We run warehouses and need driverless pallet stackers that carry pallets between floor and rack, in aisles where people also walk.
We will buy about 300 a year, run them ourselves and pay for their repairs.

1. Lift 1,400 kg, centred 600 mm from the pallet's near end, to 3,000 mm in 30 s at most.
2. Our pallets are 1,000 mm wide and 1,200 mm long, entered from the 1,000 mm end. Three 60 mm runners, one in the middle and one along each edge, leave 100 mm of clear height. There are no bottom boards. The truck must not stand out beyond the pallet's width.
3. Truck length: 2,000 mm at most. It must turn within a radius of 1,600 mm.
4. With its forks down it passes a 2,700 mm door.
5. Mass with battery: 740 kg at most. Our mezzanines were planned for that.
6. Travel at 1.5 m/s empty and 1.2 m/s laden, on level indoor concrete with joints and hollows of 5 mm.
7. It stops by itself for people, and within 1.5 m from full speed, empty or laden, even if its supply fails. It will be assessed to ISO 3691-4.
8. It finds its way with nothing laid in the floor. A person can take over by hand.
9. It charges unattended at our 24 V stations. Their two poles meet the truck's right side 585 and 675 mm above the floor, with a pilot contact midway.
10. Our fitters change the battery and the drive tyre on site with hand tools, a jack and a trolley, without a hoist.
11. This is a mid-priced truck: cost matters, but not ahead of uptime. The maker is a steel fabricator with a machine shop. There is money for one forming tool and none for casting patterns.

---

**Holding 1,400 kg with a 740 kg truck**

The load weighs 13.7 kN (1,400 × 9.81). Its centre stands 710 mm ahead of the carriage face: 600 mm into the pallet, and 110 mm for the fork heels. That is a moment of 9.8 kN m. A counterbalanced truck is out, because all 740 kg standing 500 mm behind the face would hold only 3.6 kN m. The load needs legs under it. Legs outside the pallet would make the truck wider than the pallet. As the pallet has no bottom boards, the legs can go in under the forks. Their bogies pivot 840 mm ahead of the face, so the load's centre stays 130 mm inside the wheelbase.

**Fork and leg in 100 mm of height**

Each leg is a hollow section, 120 × 60 × 12.5 mm in S355, from 20 to 80 mm above the floor. A folded 5 mm channel covers it as the fork, with its top at 90 mm. The forks measure 570 mm over both and pass between the runners.

Such a thin fork can't turn the corner to the carriage alone, so four 15 × 80 mm heel plates do it. The moment there is 13.7 kN × 670 mm = 9.2 kN m, or 144 MPa in the heels alone, against a yield of 355 MPa. The carriage plate welded behind them lowers that.

About 1,240 kg of the load rests on the legs (1,400 × 1,010 / 1,140). One 80 mm roller a leg would carry 620 kg and is rated for 600. Two on a rocking bogie carry 310 kg each, beside the truck's own share.

**Three metres under a 2.7 m door**

At full lift the carriage plate's top stands at 3,570 mm, so a single fixed mast won't pass the door. Two stages do, at 2,390 mm lowered. A third would add rails and mass for nothing.

Two rams raise the inner mast, and two leaf chains raise the carriage twice as far. With about 117 kg of carriage and 164 kg of inner mast, the rams push 2 × 1,517 × 9.81 + 164 × 9.81 = 31.4 kN. Two 35 mm rods have 1,924 mm², so that takes 16.3 MPa; the relief valve opens at 20. One central ram would need a 50 mm rod, and would take the place of the top switch and the cables. Each 1.6 m rod, free to tilt at both ends, would buckle at 59 kN and carries 15.7. Each chain pulls 7.4 kN and breaks at 67.

The pump gives 6.7 l/min, which moves the rods at 58 mm/s and the forks at 116. The 2,910 mm of travel take 25 s at full speed, and the slower last 50 mm add a little.

The rollers between the masts are only 509 mm apart at the top of the stroke. The load's 12.3 kN m about the rams puts about 12 kN on each, and 13 with the carriage. Their bearings have static ratings of 20.8 kN above and 19 kN below. The rollers are case hardened.

**Grip for one driven wheel**

A single wheel in the middle of the drive end would leave the truck on three points, so a caster stands 278 mm to each side. Unsprung casters could lift the driven wheel off the floor in a hollow. It therefore slides on two posts, 12 mm down and 8 mm up. Two springs press it down with 2 × 68 N/mm × 34 mm = 4.6 kN, and 5.3 kN with the module's weight. In a 5 mm hollow 4.6 kN remain.

The motor gives 4.8 N m, which a 24:1 hub reducer at 92 % turns into about 105 N m. Rolling drag of 2 % on about 2,220 kg takes 50 N m. At 3,000 rpm the 230 mm wheel runs at 1.5 m/s.

**Steering in a narrow cabinet**

The wheel turns 90° each way, so the truck can pivot about its bogies. A steering motor that rode round with the wheel would need more room. It stands on the drive plate instead and turns a toothed ring through 50:1 and 4.8:1. That gives 265 N m at 87 %. Turning on the spot takes about 60 N m (0.6 × 5.3 kN × 19 mm mean lever across the tyre). The flat traction motor and its encoder sweep a radius of 181 mm. The wheel unit's cables rise through the ring's 66 mm bore and twist there.

**Stopping without tipping**

Two safety scanners stand at the base corners and look through slits in the skirt, so their fields meet in front. For a person the traction drive ramps down at 0.15 g: 0.76 m empty, 0.49 m laden.

The brake is applied by springs. One stage strong enough for the laden truck, 384 N m at the wheel, would stop the empty one at 0.42 g, too hard with the mast up. So it has two stages of 4 and 12 N m. The first gives 96 N m, or 1.1 m from 1.5 m/s empty. The second follows when the truck slows too little. A store in the 24 V stabiliser keeps this sequence alive for 2 s after the supply fails.

A check valve holds the load, and a hose-burst valve sits at each ram.

**Eyes, hands and power**

The navigation laser hangs under a head above the tower, clear of people. A screen, buttons and a plug-in pendant serve a person who takes over.

The 24 V, 180 Ah battery has a 160 A fuse. Pump and traction together would draw 195 A, so the truck only creeps while it lifts. The carriage's one cable runs in an energy chain down the mast.

**Making 300 a year**

Casting patterns are ruled out, so the frames are laser-cut plate and sawn sections, welded and powder coated. That asks for flat pieces, plain bends and machining after welding where a fit matters. The inner mast's tracks are milled on the welded, straightened rail. The slewing seat and both gear pilots are machined in one set-up, which holds the gears' distance. Ram ends, pins and rollers are turned; gears are hobbed. The one forming tool goes to the large ABS cover, vacuum formed with 3° of draft.

Motors, reducers, brake, power unit, casters, load rollers and sensors are bought.

**Build order and repairs**

The drive module is built on the bench and slides into the open deck. Rams, hydraulics and panels follow, then tower and skirt. The inner mast, with its carriage, is lowered in from above. The top rollers then enter through 80 mm holes in the outer rails.

For a new tyre, the skirt comes off and the truck is jacked. With the motor's leads off, two bolts from below free its cheek, which slides off with its motor, and six screws free the wheel. With the plastic cover off, the 58 kg battery slides on plastic runners through a hatch in the left side onto a trolley.

**Check against the brief**

- Lift: met by calculation, 3,000 mm in little over 25 s, with 10 mm of ram stroke to spare.
- Pallet and width: met, 951 mm over the bumper.
- Length and turning: met, 1,774 mm and about 1,410 mm.
- Door: met, 2,390 mm.
- Mass: missed. The parts add up to about 820 kg, some 11 % over. Chassis and masts must lose 80 kg, and what the guard and sensor below add, with their strength worked out again; until then the truck stays off the mezzanines.
- Speed: 1.2 m/s laden is met by calculation. Empty, 1.505 m/s on a new tyre allows less than 1 mm of wear on its diameter; the motor must be cleared for a little over 3,000 rpm, or the hub ratio must drop.
- Floor: to be tested. The driven wheel follows a 5 mm hollow, but the truck can rock there on its unsprung casters. Across the legs' 384 mm, 5 mm is a tilt of 1.3 %, which the tilt tests below must include.
- Stopping distance: not yet shown; by calculation 1.1 m at worst before reaction time. The 0.4 m left allow 0.26 s at 1.5 m/s for sensing, switching and the brake, whose times have to be added up. Laden, the 0.15 g ramp needs a friction of 0.56 under the wheel and the full brake 0.63, to be tested; if the floor gives less, the wheel needs a tyre with more grip.
- Stopping for people: to be tested toward the drive end and the sides; missed ahead of the fork tips, where only ordinary sensors look. A safety-rated sensor must stop the truck for people there, with or without a pallet on the forks; its type and place have to be worked out, and it adds cost.
- ISO 3691-4: missed, for want of that sensor and of a guard on the mast; a further weak spot is to be tested. The mast's moving tie clears the upper tie by 27 mm, but the ram seat's tie by only 6 and the deck by 3. A fixed guard must keep hands out of these gaps; how the carriage gets past it has to be worked out. And the truck is narrow for its height: I estimate that a wheel lifts on a side slope of 5 to 6 % with the forks at the top, so it is held to 0.3 m/s with them above 600 mm. At 740 kg the empty truck would lift one at about 4 %, as the springs' 5.3 kN then leaves 200 kg on legs and casters instead of 280. Tilt tests at that mass and full height, empty and laden, must show whether that is enough; if not, the legs and casters must stand further apart.
- Navigation and manual control: provided, to be tested.
- Charging: the heights are met, poles at 585 and 675 mm. The contacts lie 92 mm inside the bumper's side, so we must ask the buyer how far the stations reach; docking is to be tested.
- Repairs: both jobs need only the tools named; times to be tested.
- Uptime: not shown. Fatigue at the heels' inside radius and in the welds of legs and masts, and the battery's hours per charge, have to be worked out.
- Cost: not costed; parts, labour and repairs must be priced before release.

The model that follows doesn't have these changes yet. We can't release the truck until it has the fork sensor and the mast guard, is down to 740 kg, passes the tests and has the other open points above settled.

design.py (build123d, millimetres) builds the pieces and their assembly, and ends with product, the parts list, where each made piece names the folder of its shop programs. Its other words: bodies: what moves as one, the first standing still; joins: how the copies of a body hold; joints: a tree, each at 0 in the pose drawn; stops: copies that meet at the end of a range; couples: gears, screws, belts and cables; rolls: how it runs on the floor; springs: their two ends; cables: drawn only; order: each copy with the way it comes from, and how far; show: about six seconds of the product at work; along: threaded on before the wire is fixed; carries: the load of its use; yearly: how many are made in a year; spec: the ratings, loads, sizes and flows of such a product; drives: what moves each axis; tools: tool points with their payload; harnesses: wires and cables with their ends, holds and runs, cut to length. Part 1 of 6:

FILE: design.py
"""Driverless pallet stacker: 1,400 kg to 3,000 mm, two-stage mast, one steered drive wheel."""

import math

from build123d import *


# x runs across the truck, y toward the fork tips from the carriage plate's face, z up.
# Heights on the inner mast and the carriage are those of the lowered mast.
STROKE, RAISED, OVERRUN = 1465, 1355, 10  # of the inner mast; the forks go twice as far, and reach 3,000 with the overrun still to go
PITCH = {3: 0.5, 4: 0.7, 5: 0.8, 6: 1, 8: 1.25, 10: 1.5, 12: 1.75, 16: 2, 13.16: 1.337}
CLEAR = {3: 3.4, 4: 4.5, 5: 5.5, 6: 6.6, 8: 9, 10: 11, 12: 13.5, 16: 17.5}
G14, G38 = 13.16, 16.66  # ISO 228 pipe threads G1/4 and G3/8
WIDE_WASHER, THICK_WASHER, END_WASHER = (5.3, 15, 1.2), (5.3, 15, 2), (6.6, 26, 3)  # ISO 7093, DIN 7349, shaft end washer
STEM, STEM_HOLE = 22, 22.3  # IEC 60947-5-1 panel hole
EDGE_BREAK = 0.3  # on the cut edges that a hand meets

# Mast
MAST_Y, RAIL_WALL = -82, 12
OUTER_X, OUTER_DEEP, OUTER_WIDE, OUTER_Z = 352, 134, 55, (30, 2234)
INNER_X, INNER_DEEP, INNER_WIDE, INNER_Z = 292, 104, 45, (126, 2300)
OUTER_BACK, INNER_BACK = MAST_Y - OUTER_DEEP / 2, MAST_Y - INNER_DEEP / 2
RIB_WIDE, RIB_Z, RIB_BEVEL, RIB_STOCK = 30, 250, 7, 3  # the stock is milled off the tracks after welding
FOOT_ROLLER_Z, TOP_ROLLER_Z, CARRIAGE_ROLLER_Z = 186, 2160, (175, 615)
ROLLER_PLAY, SIDE_PLAY = 0.8, 0.3  # the side play is set with shims under the thrust pads
INNER_TIE_Z, INNER_TIE_T, FINGER_GAP = (185, 335), 12, 27  # ISO 13854 asks 25 where the tie passes within a hand's reach
INNER_TIE_X, ANCHOR_TIE_Y = OUTER_X - OUTER_WIDE - FINGER_GAP, INNER_BACK - INNER_TIE_T - FINGER_GAP
TOP_TIE_Z = INNER_Z[1] - INNER_TIE_Z[1] + INNER_TIE_Z[0]  # a second tie stiffens the crosshead
CROSSHEAD_T, TIE_T = 20, 20
CROSS_RIB_Y, CROSS_RIB_H = (-152, -104), 70
SEAT_Z, ANCHOR_Z = 600, 1200  # tops of the ties for the rams and the chains
MID_TIE_X, MID_TIE_Z, MID_TIE_T, TOP_SWITCH_Z = 312, (1917, 2005), 8, 1765  # the top switch slows the lift 35 before the rams' end
YOKE_X, YOKE_Y, YOKE_T = 377, -222, 12
BAND_T, BAND_Z, BAND_END_Z = 5, 2160, 2050
AMBER_X, AMBER_Z, STAY_X, STAY_Z = 285, 2105, 70, 2195
CHAIN_X, SHEAVE_Y, SHEAVE_Z, SHEAVE_R = 180, -120, 2222, 55
CHAIN_PITCH, CHAIN_HIGH, CHAIN_WIDE, CHAIN_PIN, CHAIN_PLATE = 15.875, 15, 22, 6, 2.44  # ISO 4347 leaf chain LH1044, laced 4 x 4
ANCHOR_EYE, ANCHOR_D, ANCHOR_FLATS, ANCHOR_SLOT, ANCHOR_THROAT = 58, 28, 25, 5.3, 10  # the pin above the tie, and the clevis round it
ANCHOR_Y = ANCHOR_TIE_Y - ANCHOR_D / 2
ENERGY_X, ENERGY_Y, ENERGY_D, ENERGY_END = -126, -85, 30, 60  # the energy chain's moving leg; its fixed leg hangs on the centre line
ENERGY_ARM_Z, ENERGY_ARM_T, ENERGY_LOOP_Z = 1830, 5, 250  # the fixed end, and the middle of the loop
ENERGY_SCREWS, ARM_SCREWS = [(-22, 0), (22, 0)], [(x, ENERGY_ARM_Z + 40) for x in (-15, 15)]
CABLE_RAIL_X, CABLE_RAIL_Z = -45, (1340, 1520, 1700, 1840)
SMALL_BEARING, LARGE_BEARING, WHEEL_BEARING = (30, 62, 20), (35, 80, 21), (20, 47, 14)  # 4206, 6307, 6204
SEAT_PRESS = 0.02  # N7 seats in rollers and sheaves, whose outer rings turn under load
SHAFT_CLIP = {20: (19, 1.2, 1.3), 30: (28.6, 1.5, 1.6), 35: (33, 1.5, 1.6)}  # DIN 471: groove, ring, slot
PIN_SHIM = 1  # under each circlip of a pin through a weldment; left out where that comes out wide
E_CLIP = (5, 11, 0.7)  # DIN 6799
BORE_CLIP = {62: (65, 2, 2.15), 80: (83.5, 2.5, 2.65)}  # DIN 472
STUB_END, PAD_SHIM, PAD_T, PAD_STEM, COLLAR, SPIGOT = 4, 1, 3, 12, 11.7, 25
PIN_D, PIN_HOLE, PIN_FLANGE, PIN_FLANGE_T, PIN_PCD = 38, 80, 114, 10, 98  # a top roller goes in through its pin's hole in the rail

# Rams
RAM_X, RAM_Y, ROD_D, TUBE_D, TUBE_BORE = 343, -182, 35, 50, 42
BASE_H, BASE_SPIGOT, WELD_GROOVE, YOKE_HOLE = 55, 16, 5, 56
PISTON_H, PISTON_RECESS, PISTON_PILOT, GLAND_D, GLAND_H, GLAND_SPIGOT = 38, 22, 5, YOKE_HOLE - 0.4, 58, 60
GLAND_THREAD, THREAD_LONG, TUBE_MOUTH, TUBE_LEAD = (45, 1.5), 22, (43.5, 30), 2  # the tube's tap drill and its depth, and the lead-in for the O-ring
O_RING, O_RING_ROOM, O_RING_Z, BACK_UP_T = (38, 2), 2.8, -40, 1.4
O_RING_GROOVE = (38.8, O_RING_ROOM + BACK_UP_T)  # for the O-ring and, on its dry side, a back-up ring
BACK_UP_SCARF = (22, 0.3)  # the cut's angle and gap
GUIDE_RING, SEAL_GROOVE, WIPER_GROOVE, WIPER_MOUTH = (40, 25), (45, 8), (43, 4), 41  # housings to ISO 10766, ISO 5597 and ISO 6195
GUIDE_RING_Z, BLEED_Z, SEAL_Z, WIPER_Z = 5, 35.5, 41, 53
BALL_WASHER, CONE_SEAT, BALL_R, ROD_SHOULDER = (17, 30, 5.3), (19, 30, 6.2), 22, (16, 40)  # DIN 6319 C and D, ISO 7379
SWIVEL_H = 9.6  # a spherical washer in its seat
ROD_Z = SEAT_Z + BASE_H + PISTON_H
GLAND_Z = ROD_Z + STROKE + GLAND_SPIGOT
TUBE_LONG = BASE_SPIGOT + PISTON_H + STROKE + GLAND_SPIGOT
MANIFOLD_Z, MANIFOLD_SHELF_T, PORT_H, PORT_DEEP, OIL_WAY = 715, 12, 20, 12, 6
PORT_Z = MANIFOLD_Z + PORT_H
MANIFOLD, MANIFOLD_Y, GALLERY, HOSE_Y = 44, (-312, -162), (11.5, 136), -236
MANIFOLD_SCREWS = [(-13, -204), (13, -204)]
UNIT_X, UNIT_Z, UNIT_BOLTS = -228, 618, 82  # middle of the power unit's valve block

# Carriage and forks
PLATE_X, PLATE_Z, PLATE_T = 350, (20, 660), 8
SIGHT_X, SIGHT_Z = 58, 505
CHEEK_T = 15
CHEEK_X = INNER_X - RAIL_WALL - SIDE_PLAY - PAD_T - PAD_SHIM - STUB_END - SMALL_BEARING[2] - COLLAR  # its outer face
BAR_Z, BAR_Y, HUB_WINDOW = 350, -60, (-30, -32)  # top of the chain bar, back of the three cross bars
CHEEK_Z = CARRIAGE_ROLLER_Z[0] - 38, CARRIAGE_ROLLER_Z[1] + 38
FORK_X, FORK_WIDE, FORK_LONG, FORK_TOP, FORK_HIGH, FORK_T, FORK_R = 192, 186, 1260, 90, 70, 5, 10  # 570 over the forks, 1150 usable
NOSE_Y, NOSE_DROP, NOSE_HALF, FLANGE_END = 1160, 22, 40, 1140
HEEL_X, HEEL_T, HEEL_DEEP, HEEL_R, HEEL_SLOT, HEEL_LONG, HEEL_TOP = 63, 15, 80, 30, 150, 680, 620  # 115 MPa at 1,400 kg, a third of yield
PALLET_Y = HEEL_DEEP + HEEL_R
TIP_Y, TIP_Z, ROOT_SENSOR, HUB_Z, PALLET_CAMERA_Z = 1085, 52, (82, 101), 250, 115
WIRE_X, WIRE_Y, ENCODER_PLUG, ENCODER_SCREWS = 150, -100, 45, [(0, 115), (45, 115)]  # the draw wire
PALLET = (1000, 1200, 100, 22)  # width, length, opening, deck

# Legs and bogies
LEG_WIDE, LEG_HIGH, LEG_WALL, LEG_R, LEG_Z, LEG_END = 120, 60, 12.5, 15, 50, 732
GUSSET_T, FOOT_PLATE_T, SOLE_T, SOLE_LAND, SIDE_STRIP = 20, 12, 10, 10, (20, 6)
NOSE_T, NOSE_HIGH, NOSE_END, NOSE_LAP, NOSE_BEVEL = 15, 48, 965, 120, 8
BOGIE_Y, BOGIE_Z, BOGIE_HALF, BOGIE_T, BOGIE_IN = 840, 48, 55, 8, 36
LOAD_D, LOAD_WIDE, AXLE_END, TAIL, TAIL_HALF = 80, 70, 18, 116, 6.5

# Chassis
HALF, SIDE_T, LIP_Y, LIP_LONG, DRAFT = 375, 5, -310, 85, 3  # the lips back the cover where forming thins it
APRON_T, DECK_Z, DECK_T, BULKHEAD_Y, BULKHEAD_T = 10, 338, 12, -215, 5
DECK_TOP = DECK_Z + DECK_T
SHELF_Z, ROOF_Z, ROOF_T = 820, 1306, 5
POST_X, POST, PANEL_Y, PANEL_T = 255, 20, -398, 5
POWER_Z, CONTROL_Z, PANEL_EDGE = (440, 805), (830, 1215), 20
BATTERY, BATTERY_X, BATTERY_Y, BATTERY_FOOT = (500, 150, 400), -10, -300, 4
RUNNER, RUNNER_X, RUNNER_Y = (30, 6), (-364, 240), (BATTERY_Y - 55, BATTERY_Y + 55)
RUNNER_SCREW_X, BATTERY_SCREWS = (-345, -60, 215), [(-278, y) for y in RUNNER_Y]
BATTERY_Z = SHELF_Z + RUNNER[1]
HATCH_Y, HATCH_Z, HATCH_T = (-317, -208), (SHELF_Z, BATTERY_Z + BATTERY[2] + 8), 4  # the battery's way out, on the left
HATCH_SCREWS = [(y, z) for y in (-280, -235) for z in (HATCH_Z[0] - 20, HATCH_Z[1] + 20)]
VENT_Z = {1: (400, 500), -1: (1130, 1230)}  # cooling air comes in low on the right and leaves high on the left
CHARGE_Y, CHARGE_Z, ISOLATOR_Z, HOLDER_Z, HOLDER_T = -265, 630, 1080, 930, 4
TRUNK_X, TRUNK_Y, TRUNK_Z, TAB, TAB_PITCH = 295, -390, (420, 640, 850, 1200), (85, 16, 3), 17  # cable ways beside the panels

# Casters: the truck stands rigidly on them and on its bogies
CASTER_X, CASTER_Y, CASTER_D, CASTER_WIDE, CASTER_H, TRAIL = 278, -352, 125, 50, 155, 30
CASTER_HOLES = [(x, y) for x in (-40, 40) for y in (-30, 30)]
CASTER_PLATE, CASTER_SHIM, CASTER_SHELF_T, WEB_Y, WEB_T = (100, 85, 8), 2, 15, -297, 8
CASTER_SHELF_Z = CASTER_H + CASTER_SHIM
CASTER_SHELF_TOP = CASTER_SHELF_Z + CASTER_SHELF_T

# Drive module: it slides on two posts, and two springs press its wheel on the floor: 5.3 kN with its own weight
DRIVE_X, DRIVE_T, DRIVE_GAP, HANGER_T, SLEW_RECESS, SLEW_RELIEF, DRIVE_BORE = 200, 15, 3, 15, 3, 160, 80
DRIVE_Z = DECK_TOP - DRIVE_T
DROOP, BUMP = 12, 8
GUIDE_X, GUIDE_Y, GUIDE_BLOCK, GUIDE_BUSH = 228, -270, (50, 40), (20, 23, 25)
GUIDE_Z = CASTER_SHELF_TOP + DROOP, DECK_Z - BUMP
SPRING_X, SPRING_D, SPRING_WIRE, SPRING_FREE, SPRING_FITTED, SPRING_COILS = 72, 52, 8.5, 184, 150, 9.5  # 68 N/mm
SPIGOT_D, SPIGOT_H, SPRING_SEAT_T, JACK_SOCKET, JACK_LONG = 28, 10, 10, 4, 90
ARM_Z, ARM_T, ARM_RIB_T, ARM_BOLTS = (526, 576), 20, 12, [(-182, 482), (-182, 560)]

# Wheel unit
STEER_Y, WHEEL_D, WHEEL_WIDE, HUB_RATIO, STEER_RATIO = -300, 230, 75, 24, 50
AXLE_Z = WHEEL_D / 2
FORK_IN, WHEEL_CHEEK_T, WHEEL_CHEEK_HALF, CROWN_Z, CROWN_T = 43, 20, 68, 270, 15
CROWN_SCREW_Y, CROWN_BOLT_Y, DOWEL_Y, DOWEL_D, MOTOR_RECESS, EAR_HALF, EAR_H = 54, 85, 35, 12, 4, 97, 20
DOWEL_LONG, DOWEL_DEEP, DIAMOND_LONG, DIAMOND_SHANK, DIAMOND_PRESS = 24, 18, 30, 17, 0.02  # the diamond pin's shank is p6
DIAMOND_HOLE, DIAMOND_PLAY, DIAMOND_LAND, DIAMOND_WAIST = 10, 0.05, 2.5, 7.5  # its head takes up 0.1 either way in the distance of the two holes
CARRIER_PILOT, CARRIER_PCD, MOTOR_PILOT, MOTOR_PCD, BRAKE_PCD, WHEEL_PCD = 50, 80, 110, 145, 112, 168
CROWN_BOLTS = [(s * (FORK_IN + WHEEL_CHEEK_T / 2), k * CROWN_BOLT_Y) for s in (-1, 1) for k in (-1, 1)]
CAM_R, CAM_ANGLE, SWITCH_R, SWITCH_ANGLE = 145, 48, 135, 46  # both switches are uncovered beyond 94 degrees
STOP_R, STOP_D, STOP_ANGLE, STOP_Z = 140, 25, 149, 255  # met at 96 degrees
ARCH_X, ARCH_Z, GUARD_Y, GUARD_T = 120, 204, -108, 3
MODULE, GEAR_TEETH, PINION_TEETH, BACKLASH, GEAR_FACE = 2.5, 96, 20, 0.12, (3, 25)
GEAR_Z, GEAR_H, CABLE_BORE = CROWN_Z + CROWN_T, 28, 66
PINION_X, PINION_BORE, PINION_H, PINION_RECESS, KEY = MODULE * (GEAR_TEETH + PINION_TEETH) / 2, 20, 47, (28, 7), 6
ANGLE_TEETH, ANGLE_PILOT, ANGLE_PCD, ANGLE_SHAFT = 18, 36, 48, 10  # the steering encoder: 58 mm clamping flange
ANGLE_R, ANGLE_TURN = MODULE * (GEAR_TEETH + ANGLE_TEETH) / 2, 5 * 360 / GEAR_TEETH  # five teeth right of the middle
SLEW, SLEW_PCD, SLEW_SINK = (90, 210, 25), (112, 187), 8.6
SLEW_SEAT = SLEW[1] + 0.15  # lets the gears' centres stray 0.15 at most, where their backlash allows 0.33
REDUCER_PILOT, REDUCER_PCD, REDUCER_H = 60, 104, 110

# Skirt and bumper
WIDTH, BASE_Y, FRONT_Y, BUMPER_T, BUMPER_Z = 951, -498, -486, 16, (34, 90)
SKIRT_T, SKIRT_X, SKIRT_Y, SKIRT_END, SKIRT_TOP, FENDER_Z, FENDER_R, FENDER_END = 4, 257, -353, -215, 288, (30, 120), 94, -290
FENDER_X = WIDTH / 2 - BUMPER_T
SKIRT_SCREWS = [(y, z) for y in (-275, -235) for z in (140, 255)]
BUMPER_SCREW_X, BUMPER_SCREW_Z, BUMPER_LEAD_X = (-330, -140, 140, 330), 62, -200
SCANNER_X, SCANNER_Y, HOOD_Z, SCANNER_PLUG_Z, LOW_CAMERA_Z = 384, -425, 240, 210, 264
SLIT_X, SLIT_OFF, SLIT_Z = 70, 55, (176, 196)  # the scanners look through these slits, so their fields meet on the bumper
CAMERA, CAMERA_EARS = (90, 25, 25), 106

# Teal cover
COVER_T, COVER_RIM, COVER_SCREW_Y, COVER_SCREW_Z = 3.5, -320, -340, (380, 780, 1255)
COVER_ROWS = [(290, 166, 14), (1125, 216, 14), (1145, 217, 11), (1170, 218, 3), (1190, 219, 1), (1274, 222, 1)]  # z, half the sunk field, height of the cheeks
COVER_Z = (COVER_ROWS[0][0], COVER_ROWS[-1][0])

# Lid, console, column and head
LID_T, SKIN_T, LID_X = 4, 2, 380
LID_Z = ROOF_Z + ROOF_T + LID_T
LID_SCREWS = [(s * x, y) for s in (-1, 1) for x, y in ((215, -243), (345, -243), (312, -410))]
STOP_X, STOP_Y, SOCKET_X, SOCKET_Y = 335, -335, -245, -365
TOWER_BACK, MAST_POST = -230, (60, 40, 4)
CONSOLE_X, CONSOLE_Y, CONSOLE_Z, CONSOLE_R = 178, -420, 1670, 10
SCREEN_Z, SCREEN, BEZEL, SCREEN_BODY = 1548, (162, 102), (216, 156), (180, 120)
SCREEN_SCREWS = [(x, y) for x in (-99, 99) for y in (-69, 69)]
BUTTON_Z, BUTTON_X = 1383, [56 * (k - 2.5) for k in range(6)]
COLUMN_X, COLUMN_Y, COLUMN_Z, HIGH_CAMERA_Z = (92, 62), -360, 2000, 1868
BACK_SCREW_Z = (1350, 1530, 1720)
HEAD_X, HEAD_Y, HEAD_Z, HEAD_R, HEAD_PLATE, PILLAR_X, HEAD_MID = 190, -415, (2160, 2265), 25, 3, 100, -325
LASER_Y, LASER_D, LASER_H, LASER_PCD = -338, 118, 148, 90
GREEN_Y, GREEN_Z, SOUNDER_Z, SPOT_X, SPOT_Y, ANTENNA_Y = -355, 2197, 2212, 146, -300, -265
PENDANT_X, PENDANT_Y, PENDANT_Z = -432, -300, (805, 1020)

# Units on the panels: middle (x, z) and size
UNITS = {
    "Computer": ((0, 1115), (220, 80, 48)),
    "Safety controller": ((0, 1000), (220, 96, 48)),
    "Converter": ((130, 880), (100, 56, 36)),
    "Contactor": ((165, 735), (70, 60, 36)),
    "Fuse box": ((-10, 735), (200, 70, 36)),
    "Pump drive": ((-172, 735), (100, 70, 36)),
    "Traction drive": ((-90, 535), (200, 120, 36)),
    "Steering drive": ((135, 545), (100, 90, 40)),
}
BOARD_AT, BOARD, BOARD_LIFT = (-90, 882), (150, 80, 1.6), 8
BOARD_HOLES = [(x, y) for x in (-70, 0, 70) for y in (-35, 35)]
WHEEL_CABLE_HOLE, MAST_CABLE_HOLE = (-123, 652), (-120, 1264)
CABLE_HOLE, CABLE_WINDOW, GROMMET_T, GROMMET_LIP = 44, (200, 60, 22), 2, 2.5
# Pairs of holes for cable ties in the panels: x, z, and whether the bundle runs upright there
PANEL_TIES = {"tower low": (-195, 912, False), "tower middle": (-222, 1070, True), "tower high": (-170, 1190, False), "chassis top": (-208, 842, False),
              "chassis high": (-234, 745, True), "chassis low": (-228, 560, True), "switch left": (-140, 452, False), "switch right": (55, 452, False), "converter": (35, 910, True), "across": (150, 932, False),
              "spine high": (222, 900, True), "spine middle": (228, 770, True), "spine low": (228, 660, True), "drives": (70, 630, False)}

CUT = Mode.SUBTRACT
X, Y, Z = Vector(1, 0, 0), Vector(0, 1, 0), Vector(0, 0, 1)
SIDES, HANDS = (-1, 1), ((-1, "left"), (1, "right"))


# ---- Sketching planes, patterns and features


def level(z):
    return Plane.XY.offset(z)


def front(y):
    """Sketch in x and z; depth runs toward the drive end."""
    return Plane.XZ.offset(-y)


def side(x):
    """Sketch in y and z; depth runs to the right."""
    return Plane.YZ.offset(x)


def facing(origin, normal, across=None):
    normal = Vector(normal)
    return Plane(origin, across or (X if abs(normal.X) < 1e-6 else Z.cross(normal)), normal)


def polar(radius, angle, centre=(0, 0)):
    return centre[0] + radius * math.cos(math.radians(angle)), centre[1] + radius * math.sin(math.radians(angle))


def bolt_circle(d, count, start=0, centre=(0, 0)):
    return [polar(d / 2, start + 360 * k / count, centre) for k in range(count)]


def both(x, y):
    return [(-x, y), (x, y)]


def symmetric(half):
    """The corners of the right half, then their mirror images."""
    return [*half, *((-c[0], *c[1:]) for c in reversed(half) if c[0])]


def oblong(x0, x1, y0, y1, r=0):
    return [(x0, y0, r), (x1, y0, r), (x1, y1, r), (x0, y1, r)]


def centred(w, h, r=0, at=(0, 0)):
    return oblong(at[0] - w / 2, at[0] + w / 2, at[1] - h / 2, at[1] + h / 2, r)


def hexagon(flats):
    return bolt_circle(flats / math.cos(math.pi / 6), 6)


def outline(corners):
    """A face through corners (x, y) or (x, y, radius)."""
    points, turns = [Vector(*c[:2]) for c in corners], []
    for k, (corner, p) in enumerate(zip(corners, points)):
        if len(corner) < 3 or not corner[2]:
            turns.append([p])
            continue
        a, b = (points[k - 1] - p).normalized(), (points[(k + 1) % len(points)] - p).normalized()
        half = math.acos(a.dot(b)) / 2
        run = corner[2] / math.tan(half)
        turns.append([p + a * run, p + (a + b).normalized() * corner[2] * (1 / math.sin(half) - 1), p + b * run])
    edges = []
    for turn, following in zip(turns, turns[1:] + turns[:1]):
        if len(turn) == 3:
            edges.append(Edge.make_three_point_arc(*turn))
        if (turn[-1] - following[0]).length > 1e-6:
            edges.append(Edge.make_line(turn[-1], following[0]))
    return Face(Wire(edges))


def parallel(path, distance):
    """An open path moved to its left; its radii stay concentric."""
    ways = [(Vector(*b[:2]) - Vector(*a[:2])).normalized() for a, b in zip(path, path[1:])]
    moved = []
    for corner, before, after in zip(path, ways[:1] + ways, ways + ways[-1:]):
        p = Vector(*corner[:2]) + Z.cross(before + after) * (distance / (1 + before.dot(after)))
        radius = corner[2] - distance * math.copysign(1, before.cross(after).Z) if len(corner) > 2 and corner[2] else 0
        moved.append((p.X, p.Y, radius))
    return moved


def strip(path, t):
    """The section of a bent sheet that lies to the left of the path."""
    return [*path, *reversed(parallel(path, t))]


def around(half):
    """A path from the left rear round the front to the right rear, given its right half."""
    return [*((-c[0], *c[1:]) for c in reversed(half) if c[0]), *half]


def pad(plane, corners, depth, mode=Mode.ADD):
    with BuildSketch(plane) as sketch:
        add(outline(corners))
    extrude(sketch.sketch, amount=depth, dir=plane.z_dir, mode=mode)


def boss(plane, d, depth, at=((0, 0),), mode=Mode.ADD):
    with BuildSketch(plane) as sketch:
        with Locations(*at):
            Circle(d / 2)
    extrude(sketch.sketch, amount=depth, dir=plane.z_dir, mode=mode)


def holes(plane, d, depth, at=((0, 0),)):
    boss(plane, d, depth, at, CUT)


def tap_drill(d):
    return round(d - PITCH[d] + 0.01, 1)


def tapped(plane, d, depth, at=((0, 0),)):
    """Blind threads, drilled three pitches deeper."""
    holes(plane, d, depth, at)
    holes(plane, tap_drill(d), depth + math.copysign(3 * PITCH[d], depth), at)


def turned(profile, mode=Mode.ADD):
    """Revolves (diameter, z) or (diameter, z, chamfer) about z."""
    points, corners = [Vector(c[0] / 2, c[1]) for c in profile], []
    for k, (corner, p) in enumerate(zip(profile, points)):
        ends = [p + (q - p).normalized() * corner[2] for q in (points[k - 1], points[(k + 1) % len(points)])] if len(corner) > 2 else [p]
        corners += [(e.X, e.Y) for e in ends]
    spun(corners, mode)


def spun(corners, mode=Mode.ADD):
    """Revolves (radius, z) or (radius, z, fillet) about z."""
    with BuildSketch(Plane.XZ) as sketch:
        add(outline(corners))
    revolve(sketch.sketch, Axis.Z, mode=mode)


def countersinks(z, d, at):
    """Seats for ISO 10642 heads in a face that looks up."""
    with Locations(*((x, y, z) for x, y in at)):
        CounterSinkHole(CLEAR[d] / 2, 1.12 * d, 40, 90)


def break_edges(part, t, size, where=lambda middle: True):
    """Chamfers the cut edges on both sides of a plate of thickness t, but for its round holes; size 0 leaves it as cut."""
    if not size:
        return
    normals = {}
    for face in part.faces():
        for edge in face.edges():
            normals.setdefault(edge, []).append(face.normal_at(edge @ 0.5))
    sharp = [edge for edge, n in normals.items() if n[0].dot(n[-1]) < 0.9 and not edge.is_closed]
    chamfer([edge for edge in sharp if abs(edge.length - t) > 0.01 and where(edge @ 0.5)], size)


def gear_face(teeth):
    """Involute teeth of 20 degrees, the first on +x."""
    pitch, angle = MODULE * teeth / 2, math.radians(20)
    base, root, tip = pitch * math.cos(angle), pitch - 1.25 * MODULE, pitch + MODULE
    start = max(base, root)
    radii = [start + (tip - start) * (k / 4) ** 1.5 for k in range(5)]
    rolls = [math.acos(min(base / r, 1)) for r in radii]
    halves = [math.degrees((math.pi * MODULE / 2 - BACKLASH) / (2 * pitch) + math.tan(angle) - angle - math.tan(a) + a) for a in rolls]
    edges = []
    for k in range(teeth):
        middle, step = 360 * k / teeth, 360 / teeth
        for s in SIDES:
            edges.append(Edge.make_spline([Vector(*polar(r, middle + s * h)) for r, h in zip(radii, halves)]))
            if root < base:
                edges.append(Edge.make_line(polar(root, middle + s * halves[0]), polar(base, middle + s * halves[0])))
        edges.append(Edge.make_three_point_arc(*(polar(tip, middle + s * halves[-1]) for s in (-1, 0, 1))))
        edges.append(Edge.make_three_point_arc(*(polar(root, middle + a) for a in (halves[0], step / 2, step - halves[0]))))
    return Face(Wire.combine(edges)[0])


def channel(deep, wide):
    """A mast section with its back on y = 0."""
    return symmetric([(deep / 2, 0), (deep / 2, wide), (deep / 2 - RAIL_WALL, wide), (deep / 2 - RAIL_WALL, RAIL_WALL)])


def unit_holes(name, centre=(0, 0)):
    w, h, _ = UNITS[name][1]
    corners = [(-1, -1), (1, 1)] + [(-1, 1), (1, -1)] * (w > 150)
    return [(centre[0] + a * (w / 2 - 10), centre[1] + b * (h / 2 + 6)) for a, b in corners]


def panel_screws(span):
    return [p for z in (span[0] + PANEL_EDGE, span[1] - PANEL_EDGE) for p in both(POST_X, z)]


def lip(s, z, out=0):
    """The face of a side plate's lip at a cover screw; the lip follows the cover's draft."""
    normal = Vector(s * math.cos(math.radians(DRAFT)), -math.sin(math.radians(DRAFT)), 0)
    return facing(Vector(s * lip_x(COVER_SCREW_Y), COVER_SCREW_Y, z) + normal * out, normal)


def lip_x(y):
    return HALF - (LIP_Y - y) * math.tan(math.radians(DRAFT))


def cover_path(field, cheek, rim=COVER_RIM):
    """The inside of the teal cover in plan: a crowned field between two raised, swept cheeks."""
    y, corner_y = FRONT_Y + COVER_T, FRONT_Y + 62 - cheek
    return around([(0, y - 3, 1500), (field, y + 10, 14), (field + 22, y + 10 - cheek, 12), (lip_x(corner_y), corner_y, 32), (lip_x(rim), rim)])


SKIRT_PATH = around([(SKIRT_X, BASE_Y, 12), (HALF + SKIRT_T, SKIRT_Y, 12), (HALF + SKIRT_T, SKIRT_END)])
FENDER_PATH = around([(FENDER_X, BASE_Y, FENDER_R), (FENDER_X, FENDER_END, 12), (HALF + SKIRT_T, SKIRT_END)])
LID_PATH = around([(0, FRONT_Y - 6, 1500), (245, FRONT_Y + 7, 150), (LID_X, FRONT_Y + 56, 38), (LID_X, BULKHEAD_Y)])
GUARD_PATH = around([(ARCH_X + 2 * GUARD_T, GUARD_Y, 15), (ARCH_X + 2 * GUARD_T, OUTER_BACK)])
CONSOLE_PATH = around([(CONSOLE_X, CONSOLE_Y, CONSOLE_R), (CONSOLE_X, TOWER_BACK)])
HEAD_BACK = YOKE_Y - BAND_T
HEAD_PATH = around([(HEAD_X, HEAD_Y, HEAD_R), (HEAD_X, HEAD_BACK)])
CORNER = Vector(SKIRT_Y - BASE_Y, SKIRT_X - HALF - SKIRT_T).normalized()  # the way the skirt's right corner looks
STEER = (0, STEER_Y)
SWITCH_AT = [polar(SWITCH_R, -90 + s * SWITCH_ANGLE, STEER) for s in SIDES]
STOP_AT = [polar(STOP_R, -90 + s * STOP_ANGLE, STEER) for s in SIDES]
ANGLE_AT = polar(ANGLE_R, ANGLE_TURN - 90, STEER)
PIN_SCREWS = bolt_circle(PIN_PCD, 4, 45)
SLEW_SCREWS, GEAR_SCREWS, CARRIER_SCREWS = bolt_circle(SLEW_PCD[1], 12, 15), bolt_circle(SLEW_PCD[0], 12, 15), bolt_circle(CARRIER_PCD, 6)
DRIVE_EDGE = around([(45, -184, 60), (95, -228, 15), (DRIVE_X, -228, 8), (DRIVE_X, -352)])  # the drive plate's sides and back
SCANNER_SCREWS = [(s * (SCANNER_X - k * 25 * CORNER.Y), SCANNER_Y + k * 25 * CORNER.X) for s in SIDES for k in SIDES]
MAST_POST_Y = TOWER_BACK - MAST_POST[1] / 2


# ---- Chassis and outer mast: one weldment


def make_outer_rail():
    pin = TOP_ROLLER_Z - OUTER_Z[0]
    with BuildPart() as rail:
        pad(Plane.XY, channel(OUTER_DEEP, OUTER_WIDE), OUTER_Z[1] - OUTER_Z[0])
        holes(front(0), PIN_HOLE, -RAIL_WALL, [(0, pin)])
        holes(front(0), 8, -RAIL_WALL, [(x, pin + z) for x, z in PIN_SCREWS])
    return rail.part


def make_leg():
    """Its side walls are cut back for the nose bars, and bevelled where these butt on them."""
    long, half = LEG_END - OUTER_BACK, LEG_WIDE / 2
    root = long - NOSE_LAP
    notch = [(half, long), (half - NOSE_T, long), (half - NOSE_T, root), (half - NOSE_BEVEL, root), (half, root - NOSE_BEVEL)]
    with BuildPart() as leg:
        pad(Plane.XY, centred(LEG_WIDE, LEG_HIGH, LEG_R), long)
        pad(Plane.XY, centred(LEG_WIDE - 2 * LEG_WALL, LEG_HIGH - 2 * LEG_WALL, LEG_R - LEG_WALL), long, CUT)
        for s in SIDES:
            pad(front(LEG_HIGH / 2), [(s * x, z) for x, z in notch], LEG_HIGH, CUT)
    return leg.part


def make_nose_bar(edge=EDGE_BREAK):
    """Let into the leg's side: a 5 mm fillet runs along each edge of the lap, and its end is welded through the wall."""
    root, tip = LEG_END - NOSE_LAP - BOGIE_Y, NOSE_END - BOGIE_Y
    low, high = (LEG_Z - BOGIE_Z + s * NOSE_HIGH / 2 for s in SIDES)
    with BuildPart() as bar:
        pad(Plane.XY, [(root, low), (tip - 40, low), (tip, low + 6, 8), (tip, high - 6, 8), (tip - 40, high), (root, high)], NOSE_T)
        holes(Plane.XY, WHEEL_BEARING[0], NOSE_T)
        break_edges(bar.part, NOSE_T, edge)
    return bar.part


def make_nose_tie():
    with BuildPart() as tie:
        pad(Plane.XY, centred(LEG_WIDE - 2 * NOSE_T, 30), 12)
    return tie.part


LEG_SIDE, LEG_TOP, RAIL_TOE, OUTER_FRONT = FORK_X + LEG_WIDE / 2, LEG_Z + LEG_HIGH / 2, OUTER_X - OUTER_WIDE, OUTER_BACK + OUTER_DEEP


def make_leg_gusset():
    """With apron, foot plate and sole plate it closes a box, which takes the mast's moment from the rail's web to the leg in torsion.

    At 1,400 kg the rail's flange bears 110 MPa there, and the leg 120 below and 150 in compression above; the toes of these welds are ground.
    """
    with BuildPart() as gusset:
        pad(Plane.XY, oblong(LEG_SIDE - 5, RAIL_TOE, OUTER_Z[0], LEG_TOP), GUSSET_T)
        pad(Plane.XY, centred(LEG_WIDE, LEG_HIGH, LEG_R, (FORK_X, LEG_Z)), GUSSET_T, CUT)
    return gusset.part


def make_foot_plate():
    """Lies across leg and gusset, and reaches between the rail's flanges to its web; its clipped corners vent the box."""
    heel, web, back, near = LEG_SIDE - LEG_WIDE, OUTER_X - RAIL_WALL, OUTER_BACK + RAIL_WALL + 0.5, OUTER_FRONT - RAIL_WALL - 0.5
    with BuildPart() as plate:
        pad(Plane.XY, [(heel, OUTER_BACK), (RAIL_TOE, OUTER_BACK), (RAIL_TOE, back), (web - 5, back), (web, back + 5), (web, near - 5), (web - 5, near), (RAIL_TOE, near),
                       (RAIL_TOE, OUTER_FRONT), (heel, OUTER_FRONT, 20)], FOOT_PLATE_T)
    return plate.part


def make_sole_plate():
    """Rail and gusset stand on it; the leg's round corner makes the groove for its weld."""
    edge = LEG_SIDE - LEG_R + math.sqrt(LEG_R ** 2 - (LEG_R - SOLE_T) ** 2)
    with BuildPart() as plate:
        pad(Plane.XY, oblong(edge, OUTER_X + SOLE_LAND, OUTER_BACK, OUTER_FRONT), SOLE_T)
    return plate.part


def make_side_strip():
    """Stitch welded to rail and side plate, so that the cabinet braces the mast along its height and not by the ends of the ties."""
    with BuildPart() as bar:
        pad(Plane.XY, centred(*SIDE_STRIP), ROOF_Z - OUTER_Z[0])
    return bar.part


def make_apron(edge=EDGE_BREAK):
    """The lower bulkhead; the traction motor swings through its arch."""
    x, low = HALF - SIDE_T, LEG_Z - LEG_HIGH / 2
    with BuildPart() as apron:
        pad(Plane.XY, symmetric([(ARCH_X, ARCH_Z, 15), (ARCH_X, low), (x, low), (x, DECK_Z)]), APRON_T)
        holes(Plane.XY, 20, APRON_T, [(WIRE_X + ENCODER_PLUG, 150)])
        holes(Plane.XY, CLEAR[6], APRON_T, [(WIRE_X + x, z) for x, z in ENCODER_SCREWS])
        break_edges(apron.part, APRON_T, edge)
    return apron.part


def make_wheel_guard():
    """Closes the apron's arch, and keeps feet and hands from the wheel unit."""
    with BuildPart() as guard:
        pad(level(OUTER_Z[0]), strip(GUARD_PATH, -GUARD_T), ARCH_Z - OUTER_Z[0])
    return guard.part


def make_guard_top():
    with BuildPart() as top:
        pad(Plane.XY, GUARD_PATH, GUARD_T)
    return top.part


def make_deck(edge=EDGE_BREAK):
    """Open toward the drive end, where the drive module slides in."""
    x = HALF - SIDE_T
    rim = around([(x, OUTER_BACK), (x, LIP_Y + 5), (x - 12, LIP_Y + 5), (x - 12, -415, 20), (DRIVE_X + DRIVE_GAP, -460, 10)])
    with BuildPart() as deck:
        pad(Plane.XY, [*rim, *reversed(parallel(DRIVE_EDGE, DRIVE_GAP)[1:-1])], DECK_T)
        holes(Plane.XY, GUIDE_BUSH[0], DECK_T, both(GUIDE_X, GUIDE_Y))
        holes(Plane.XY, CABLE_HOLE, DECK_T, both(TRUNK_X, TRUNK_Y))
        break_edges(deck.part, DECK_T, edge)
    return deck.part


def make_bulkhead():
    x = HALF - SIDE_T
    with BuildPart() as wall:
        pad(Plane.XY, symmetric([(98, DECK_TOP + BUMP + 4, 4), (98, DECK_TOP), (x, DECK_TOP), (x, ROOF_Z)]), BULKHEAD_T)
        for s in SIDES:
            pad(Plane.XY, oblong(s * SPRING_X - ARM_T / 2 - 2, s * SPRING_X + ARM_T / 2 + 2, ARM_Z[0] - 3, ARM_Z[1] + 3, 3), BULKHEAD_T, CUT)
        pad(Plane.XY, oblong(-MANIFOLD / 2 - 5, MANIFOLD / 2 + 5, MANIFOLD_Z - 3, MANIFOLD_Z + 46, 3), BULKHEAD_T, CUT)
        holes(Plane.XY, CLEAR[10], BULKHEAD_T, [(UNIT_X + s * UNIT_BOLTS / 2, UNIT_Z) for s in SIDES])
        holes(Plane.XY, CABLE_HOLE, BULKHEAD_T, [MAST_CABLE_HOLE])
    return wall.part


def side_plate(s):
    end = LIP_Y - LIP_LONG
    section = strip([(lip_x(end), end), (HALF, LIP_Y, 8 + SIDE_T), (HALF, OUTER_BACK)], SIDE_T)
    pad(level(OUTER_Z[0]), [(s * c[0], *c[1:]) for c in section], ROOF_Z - OUTER_Z[0])
    pad(side(s * HALF), oblong(end - 5, LIP_Y + 2, 0, COVER_Z[0] + 5), -s * 20, CUT)
    holes(side(s * HALF), CLEAR[8], -s * SIDE_T, SKIRT_SCREWS)
    for z in COVER_SCREW_Z:
        holes(lip(s, z), 5, -SIDE_T)


def vents(s, plane, t):
    for z in range(*VENT_Z[s], 16):
        pad(plane, centred(50, 6, 3, (CHARGE_Y + 5, z)), t, CUT)


def make_left_side_plate(edge=EDGE_BREAK):
    half = BATTERY[1] / 2 + 3
    with BuildPart() as plate:
        side_plate(-1)
        pad(side(-HALF), oblong(BATTERY_Y - half + 20, BATTERY_Y + half, *HATCH_Z, 4), 20, CUT)
        pad(lip(-1, 0), oblong(0, COVER_SCREW_Y - BATTERY_Y + half, *HATCH_Z, 4), -SIDE_T, CUT)
        holes(side(-HALF), 5, SIDE_T, HATCH_SCREWS)
        break_edges(plate.part, SIDE_T, edge)
    return plate.part


def make_battery_hatch(edge=EDGE_BREAK):
    """With the cover and this hatch off, the battery slides out onto a changing trolley."""
    with BuildPart() as hatch:
        pad(Plane.XY, oblong(*HATCH_Y, HATCH_Z[0] - 32, HATCH_Z[1] + 32, 6), HATCH_T)
        vents(-1, Plane.XY, HATCH_T)
        holes(Plane.XY, CLEAR[5], HATCH_T, HATCH_SCREWS)
        holes(Plane.XY, 5, HATCH_T, [(PENDANT_Y + 40, HOLDER_Z + s * 30) for s in SIDES])
        break_edges(hatch.part, HATCH_T, edge)
    return hatch.part


def make_right_side_plate(edge=EDGE_BREAK):
    with BuildPart() as plate:
        side_plate(1)
        vents(1, side(HALF), -SIDE_T)
        pad(side(HALF), centred(30, 122, 8, (CHARGE_Y, CHARGE_Z)), -SIDE_T, CUT)
        holes(side(HALF), 5, -SIDE_T, [(CHARGE_Y, CHARGE_Z + s * 85) for s in SIDES])
        holes(side(HALF), STEM_HOLE, -SIDE_T, [(CHARGE_Y, ISOLATOR_Z)])
        break_edges(plate.part, SIDE_T, edge)
    return plate.part


def make_seat_tie(edge=EDGE_BREAK):
    x = HALF - SIDE_T
    with BuildPart() as tie:
        pad(Plane.XY, symmetric([(x, BULKHEAD_Y), (x, OUTER_BACK), (RAIL_TOE, OUTER_BACK), (RAIL_TOE - 3, OUTER_BACK - 3)]), TIE_T)
        holes(Plane.XY, CLEAR[16], TIE_T, both(RAM_X, RAM_Y))
        break_edges(tie.part, TIE_T, edge)
    return tie.part


def make_manifold_shelf():
    with BuildPart() as shelf:
        pad(Plane.XY, symmetric([(MANIFOLD / 2 + 8, BULKHEAD_Y), (MANIFOLD / 2 + 8, ANCHOR_TIE_Y, 6)]), MANIFOLD_SHELF_T)
        holes(Plane.XY, 6, MANIFOLD_SHELF_T, MANIFOLD_SCREWS)
    return shelf.part


def make_anchor_tie(edge=EDGE_BREAK):
    """Between the rails it stands back, with its anchors, a finger's gap from the inner mast's tie."""
    x = RAM_X - TUBE_D / 2 - 4
    with BuildPart() as tie:
        pad(Plane.XY, symmetric([(x, BULKHEAD_Y), (x, OUTER_BACK - 20, 30), (x + 16, OUTER_BACK - 4), (x + 16, OUTER_BACK), (RAIL_TOE, OUTER_BACK), (RAIL_TOE, ANCHOR_TIE_Y, 20)]), TIE_T)
        holes(Plane.XY, CLEAR[16], TIE_T, both(CHAIN_X, ANCHOR_Y))
        break_edges(tie.part, TIE_T, edge)
    return tie.part


def make_mid_tie(edge=EDGE_BREAK):
    low, high = MID_TIE_Z
    tongue = TOP_SWITCH_Z - 25
    with BuildPart() as tie:
        pad(level(tongue), strip(around([(MID_TIE_X, BULKHEAD_Y, 12 + MID_TIE_T), (MID_TIE_X, OUTER_BACK)]), MID_TIE_T), high - tongue)
        pad(front(0), symmetric([(25, tongue, 8), (25, low, 8), (HALF, low), (HALF, high)]), 300, Mode.INTERSECT)  # tongue for the top switch and the energy chain
        holes(front(BULKHEAD_Y), 5, -MID_TIE_T, [(s * 13, TOP_SWITCH_Z + s * 13) for s in SIDES] + ARM_SCREWS)
        break_edges(tie.part, MID_TIE_T, edge)
    return tie.part


def make_cable_rail(edge=EDGE_BREAK):
    """The mast's cables are tied to it, from the bulkhead to the mid tie."""
    with BuildPart() as rail:
        pad(Plane.XY, oblong(-14, 14, ROOF_Z - 15, MID_TIE_Z[0], 3), BULKHEAD_T)
        holes(Plane.XY, 5, BULKHEAD_T, [p for z in CABLE_RAIL_Z for p in both(6, z)])
        break_edges(rail.part, BULKHEAD_T, edge)
    return rail.part


def make_energy_chain_arm():
    """Screwed on once the inner mast is in: the mast's lower tie stops 30 under it."""
    root, tip = BULKHEAD_Y + MID_TIE_T, ENERGY_Y + ENERGY_D / 2 + 2
    with BuildPart() as arm:
        pad(side(-30), strip([(root, ENERGY_ARM_Z + 52), (root, ENERGY_ARM_Z, 8 + ENERGY_ARM_T), (tip, ENERGY_ARM_Z)], ENERGY_ARM_T), 60)
        holes(front(root), CLEAR[5], -ENERGY_ARM_T, ARM_SCREWS)
        energy_chain_seat(level(ENERGY_ARM_Z), 0, ENERGY_ARM_T)
    return arm.part


def energy_chain_seat(plane, x, t):
    """The chain's bracket is screwed on below, and the gland, M20 x 1.5, above."""
    holes(plane, 20, t, [(x, ENERGY_Y)])
    holes(plane, 5, t, [(x + a, ENERGY_Y + b) for a, b in ENERGY_SCREWS])


def make_head_yoke(edge=EDGE_BREAK):
    rail, end = OUTER_X - OUTER_WIDE, MAST_Y + 40
    with BuildPart() as yoke:
        pad(Plane.XY, symmetric([(YOKE_X, YOKE_Y, 15), (YOKE_X, end, 12), (OUTER_X, end), (OUTER_X, OUTER_BACK), (rail, OUTER_BACK), (rail - 55, YOKE_Y + 25, 20)]), YOKE_T)
        holes(Plane.XY, YOKE_HOLE, YOKE_T, both(RAM_X, RAM_Y))
        break_edges(yoke.part, YOKE_T, edge)
    return yoke.part


def make_head_band(edge=EDGE_BREAK):
    x = YOKE_X + BAND_T
    with BuildPart() as band:
        pad(level(BAND_END_Z), strip(around([(x, HEAD_BACK, 15 + BAND_T), (x, MAST_Y - PIN_FLANGE / 2 - 3)]), BAND_T), OUTER_Z[1] - BAND_END_Z)
        pad(front(YOKE_Y), oblong(-250, 250, BAND_END_Z - 30, BAND_Z, 15), BAND_T, CUT)
        holes(front(YOKE_Y), STEM_HOLE, BAND_T, [*both(AMBER_X, AMBER_Z), (30, STAY_Z)])
        holes(front(YOKE_Y), 9, BAND_T, both(STAY_X, STAY_Z))  # wide, for the stray of two weldments
        break_edges(band.part, BAND_T, edge)
    return band.part


def make_battery_shelf():
    x, back, left = POST_X - POST / 2, BULKHEAD_Y - BULKHEAD_T, SIDE_T - HALF
    with BuildPart() as shelf:
        pad(Plane.XY, [*around([(x, PANEL_Y + 2), (x, PANEL_Y + POST), (x + POST, PANEL_Y + POST)]), (x + POST, back), (left, back), (left, LIP_Y + 5),
                       (left + 5, LIP_Y), (left + 5, RUNNER_Y[0] - RUNNER[0] / 2), (-x - POST, RUNNER_Y[0] - RUNNER[0] / 2)], ROOF_T)
        holes(Plane.XY, 6, ROOF_T, BATTERY_SCREWS)
        holes(Plane.XY, 5, ROOF_T, [(x, y) for x in RUNNER_SCREW_X for y in RUNNER_Y])
    return shelf.part


def make_battery_runner():
    wide, t = RUNNER
    with BuildPart() as runner:
        pad(Plane.XY, oblong(*RUNNER_X, -wide / 2, wide / 2), t)
        holes(Plane.XY, CLEAR[6], t, [(BATTERY_SCREWS[0][0], 0)])
        countersinks(t, 5, [(x, 0) for x in RUNNER_SCREW_X])
    return runner.part


def make_battery_stop():
    """Bridges post and bulkhead; its tapered jaws centre the battery's far end."""
    end, half, wall = BATTERY_X + BATTERY[0] / 2, BATTERY[1] / 2 + 0.5, BULKHEAD_Y - BULKHEAD_T - BATTERY_Y
    post, edge = PANEL_Y + POST - BATTERY_Y, PANEL_Y + 4 - BATTERY_Y
    with BuildPart() as stop:
        pad(Plane.XY, [(end, -half), (end, half), (end - 20, half), (end - 40, wall - 2.5), (end - 40, wall), (POST_X + POST / 2, wall), (POST_X + POST / 2, post),
                       (POST_X - POST / 2, post), (POST_X - POST / 2, edge), (end - 40, edge), (end - 40, -half - 6), (end - 20, -half)], ROOF_T)
    return stop.part


def make_panel_post():
    with BuildPart() as post:
        pad(Plane.XY, centred(POST, POST), ROOF_Z - DECK_TOP)
        tapped(front(-POST / 2), 5, -10, [(0, z - DECK_TOP) for span in (POWER_Z, CONTROL_Z) for x, z in panel_screws(span) if x > 0])
    return post.part


def make_roof():
    with BuildPart() as roof:
        pad(Plane.XY, symmetric([(190, -275, 20), (190, -430, 10), (HALF - 50, -430, 10), (HALF - 8, -400, 10), (HALF, LIP_Y), (HALF, BULKHEAD_Y)]), ROOF_T)
        holes(Plane.XY, 5, ROOF_T, LID_SCREWS)
        holes(Plane.XY, 46, ROOF_T, both(STOP_X, STOP_Y))
        holes(Plane.XY, 36, ROOF_T, [(SOCKET_X, SOCKET_Y + 20)])
        pad(Plane.XY, centred(44, 26, 8, (0, MAST_POST_Y)), ROOF_T, CUT)
    return roof.part


def make_tie_tab():
    """Cable ties go round the bridges between its holes."""
    long, wide, t = TAB
    with BuildPart() as tab:
        pad(Plane.XY, centred(wide, t), long)
        holes(front(t / 2), 7, t, [(0, (k + 0.5) * TAB_PITCH) for k in range(long // TAB_PITCH)])
    return tab.part


def make_steering_stop():
    with BuildPart() as stop:
        turned([(0, 0), (STOP_D, 0, 1), (STOP_D, DECK_Z - STOP_Z, 1), (0, DECK_Z - STOP_Z)])
    return stop.part


# ---- Casters, the drive module's springing, and bogies


def make_caster_shelf():
    x, back, nose = HALF - SIDE_T, OUTER_BACK - APRON_T, CASTER_Y - 48
    with BuildPart() as shelf:
        pad(Plane.XY, [(DRIVE_X + 5, back), (DRIVE_X + 5, nose, 20), (CASTER_X + 50, nose, 10), (x, CASTER_Y + 4, 20), (x, back)], CASTER_SHELF_T)
        holes(Plane.XY, 8, CASTER_SHELF_T, [(CASTER_X + a, CASTER_Y + b) for a, b in CASTER_HOLES])
        holes(Plane.XY, GUIDE_BUSH[0], CASTER_SHELF_T, [(GUIDE_X, GUIDE_Y)])
    return shelf.part

def make_caster_web():
    """Props the shelf under the deck; the height encoder's cable passes its hole."""
    with BuildPart() as web:
        pad(Plane.XY, oblong(DRIVE_X + GUIDE_BLOCK[0] + 5, HALF - SIDE_T, CASTER_SHELF_TOP, DECK_Z), WEB_T)
        holes(Plane.XY, 30, WEB_T, [(TRUNK_X + 15, DECK_Z - 28)])
    return web.part


def make_caster_shim():
    """Left out or doubled, so that both casters and both bogies stand on a flat floor."""
    with BuildPart() as shim:
        pad(Plane.XY, centred(*CASTER_PLATE), CASTER_SHIM)
        holes(Plane.XY, CLEAR[8], CASTER_SHIM, CASTER_HOLES)
    return shim.part


def drive_blank(stock=0):
    """The drive plate as it is cut, with stock in its pilots."""
    nose = [(135, DRIVE_EDGE[0][1], 15), (116, -408, 15), (ANGLE_AT[0] + 8, ANGLE_AT[1] - 43, 33), (-112, -410, 15), (-135, DRIVE_EDGE[0][1], 15)]
    with BuildPart() as blank:
        pad(Plane.XY, [*DRIVE_EDGE, *nose], DRIVE_T)
        holes(Plane.XY, DRIVE_BORE, DRIVE_T, [STEER])
        holes(Plane.XY, REDUCER_PILOT - 2 * stock, DRIVE_T, [(PINION_X, STEER_Y)])
        holes(Plane.XY, ANGLE_PILOT - 2 * stock, DRIVE_T, [ANGLE_AT])
    return blank.part


def make_drive_plate():
    """The slewing bearing's seat and both H7 pilots are machined in one set-up after welding."""
    with BuildPart() as plate:
        add(drive_blank())
        holes(Plane.XY, SLEW_SEAT, SLEW_RECESS, [STEER])
        holes(Plane.XY, SLEW_RELIEF, SLEW_RECESS + 1, [STEER])
        holes(Plane.XY, 8, DRIVE_T, [(x, STEER_Y + y) for x, y in SLEW_SCREWS])
        holes(Plane.XY, 6, DRIVE_T, bolt_circle(REDUCER_PCD, 4, 45, (PINION_X, STEER_Y)))
        holes(Plane.XY, CLEAR[4], DRIVE_T, bolt_circle(ANGLE_PCD, 3, 45, ANGLE_AT))
        holes(Plane.XY, 12, DRIVE_T, SWITCH_AT)  # M12 x 1
    return plate.part


def make_guide_hanger():
    half, low = GUIDE_BLOCK[1] / 2 + 8, GUIDE_Z[0] + 20
    with BuildPart() as plate:
        pad(Plane.XY, [(GUIDE_Y - half, low, 5), (GUIDE_Y + half, low, 5), (GUIDE_Y + half, DRIVE_Z), (GUIDE_Y - 74, DRIVE_Z)], HANGER_T)
    return plate.part


def make_guide_block():
    """Reamed after welding, in the jig that also reams the deck and the caster shelves."""
    (wide, deep), high = GUIDE_BLOCK, GUIDE_Z[1] - GUIDE_Z[0]
    with BuildPart() as block:
        pad(Plane.XY, centred(wide, deep), high)
        holes(Plane.XY, GUIDE_BUSH[1], high, [(GUIDE_X - DRIVE_X - wide / 2, 0)])
    return block.part


def make_spring_spigot():
    with BuildPart() as spigot:
        turned([(0, 0), (SPIGOT_D, 0, 2), (SPIGOT_D, SPIGOT_H, 2), (0, SPIGOT_H)])
    return spigot.part


def make_drive_spring():
    with BuildPart() as spring:
        boss(Plane.XY, SPRING_D, SPRING_FITTED)
        holes(Plane.XY, SPRING_D - 2 * SPRING_WIRE, SPRING_FITTED)
    return spring.part


def make_spring_seat():
    """The jack bolt stands in its socket, and winds the spring down from its free length."""
    pilot, floor = SPRING_D - 2 * SPRING_WIRE - 1, SPRING_SEAT_T - JACK_SOCKET
    with BuildPart() as seat:
        turned([(0, -16), (pilot, -16, 2), (pilot, 0), (SPRING_D, 0), (SPRING_D, SPRING_SEAT_T, 1), (12.5, SPRING_SEAT_T), (12.5, floor), (0, floor)])
    return seat.part


def make_spring_rib():
    with BuildPart() as rib:
        pad(Plane.XY, [(OUTER_BACK, DECK_TOP), (OUTER_BACK, SEAT_Z - TIE_T), (BULKHEAD_Y, SEAT_Z - TIE_T), (BULKHEAD_Y, DECK_TOP + 20), (BULKHEAD_Y + 15, DECK_TOP)], ARM_RIB_T)
        holes(Plane.XY, CLEAR[12], ARM_RIB_T, ARM_BOLTS)
    return rib.part


def make_spring_arm():
    """Reaches through the bulkhead; it unbolts to let the power unit by."""
    (low, top), back, tip, foot = ARM_Z, OUTER_BACK - 6, STEER_Y - 18, ARM_BOLTS[0][1] - 18
    with BuildPart() as arm:
        pad(Plane.XY, [(tip, top, 4), (tip, top - 30, 4), (STEER_Y + 30, top - 30, 20), (BULKHEAD_Y - 12, low, 10), (BULKHEAD_Y + 12, low, 10), (BULKHEAD_Y + 12, foot, 8),
                       (back, foot, 8), (back, top, 8)], ARM_T)
        holes(Plane.XY, 12, ARM_T, ARM_BOLTS)
        holes(front(top), 12, 30, [(STEER_Y, ARM_T / 2)])
    return arm.part


def clipped_pin(d, span):
    """A pin with 0.05 of play, and room for a shim before the DIN 471 groove at each end of its span."""
    (groove, _, slot), z = SHAFT_CLIP[d], span / 2 + PIN_SHIM
    half = [(d - 0.05, z), (groove, z), (groove, z + slot), (d - 0.05, z + slot), (d - 0.05, z + 4, 0.8), (0, z + 4)]
    turned([*((c[0], -c[1], *c[2:]) for c in reversed(half)), *half])


def make_guide_post():
    with BuildPart() as post:
        clipped_pin(GUIDE_BUSH[0], DECK_TOP - CASTER_SHELF_Z)
    return post.part


def make_bogie_pin():
    with BuildPart() as pin:
        clipped_pin(WHEEL_BEARING[0], LEG_WIDE)
    return pin.part


def make_bogie_plate():
    """Its tail reaches into the leg, which limits the rocking."""
    rise, end, tail = BOGIE_Z - LOAD_D / 2, BOGIE_HALF + 21, LEG_Z - LOAD_D / 2
    with BuildPart() as plate:
        pad(Plane.XY, [(end, -21, 20), (end, 19, 20), (0, rise + 24, 60), (-end, tail + TAIL_HALF), (-TAIL, tail + TAIL_HALF), (-TAIL, tail - TAIL_HALF),
                       (12 - TAIL, tail - TAIL_HALF), (-end, -21, 20)], BOGIE_T)
        holes(Plane.XY, AXLE_END, BOGIE_T, both(BOGIE_HALF, 0))
        holes(Plane.XY, WHEEL_BEARING[0], BOGIE_T, [(0, rise)])
    return plate.part


def make_roller_axle():
    """Its shoulders lie between the bogie plates, and these between the nose bars."""
    seat, end, half = WHEEL_BEARING[0] + 0.012, AXLE_END - 0.05, BOGIE_IN + BOGIE_T
    with BuildPart() as axle:
        turned([(0, -half), (end, -half, 1), (end, -BOGIE_IN), (seat, -BOGIE_IN), (seat, BOGIE_IN), (end, BOGIE_IN), (end, half, 1), (0, half)])
    return axle.part
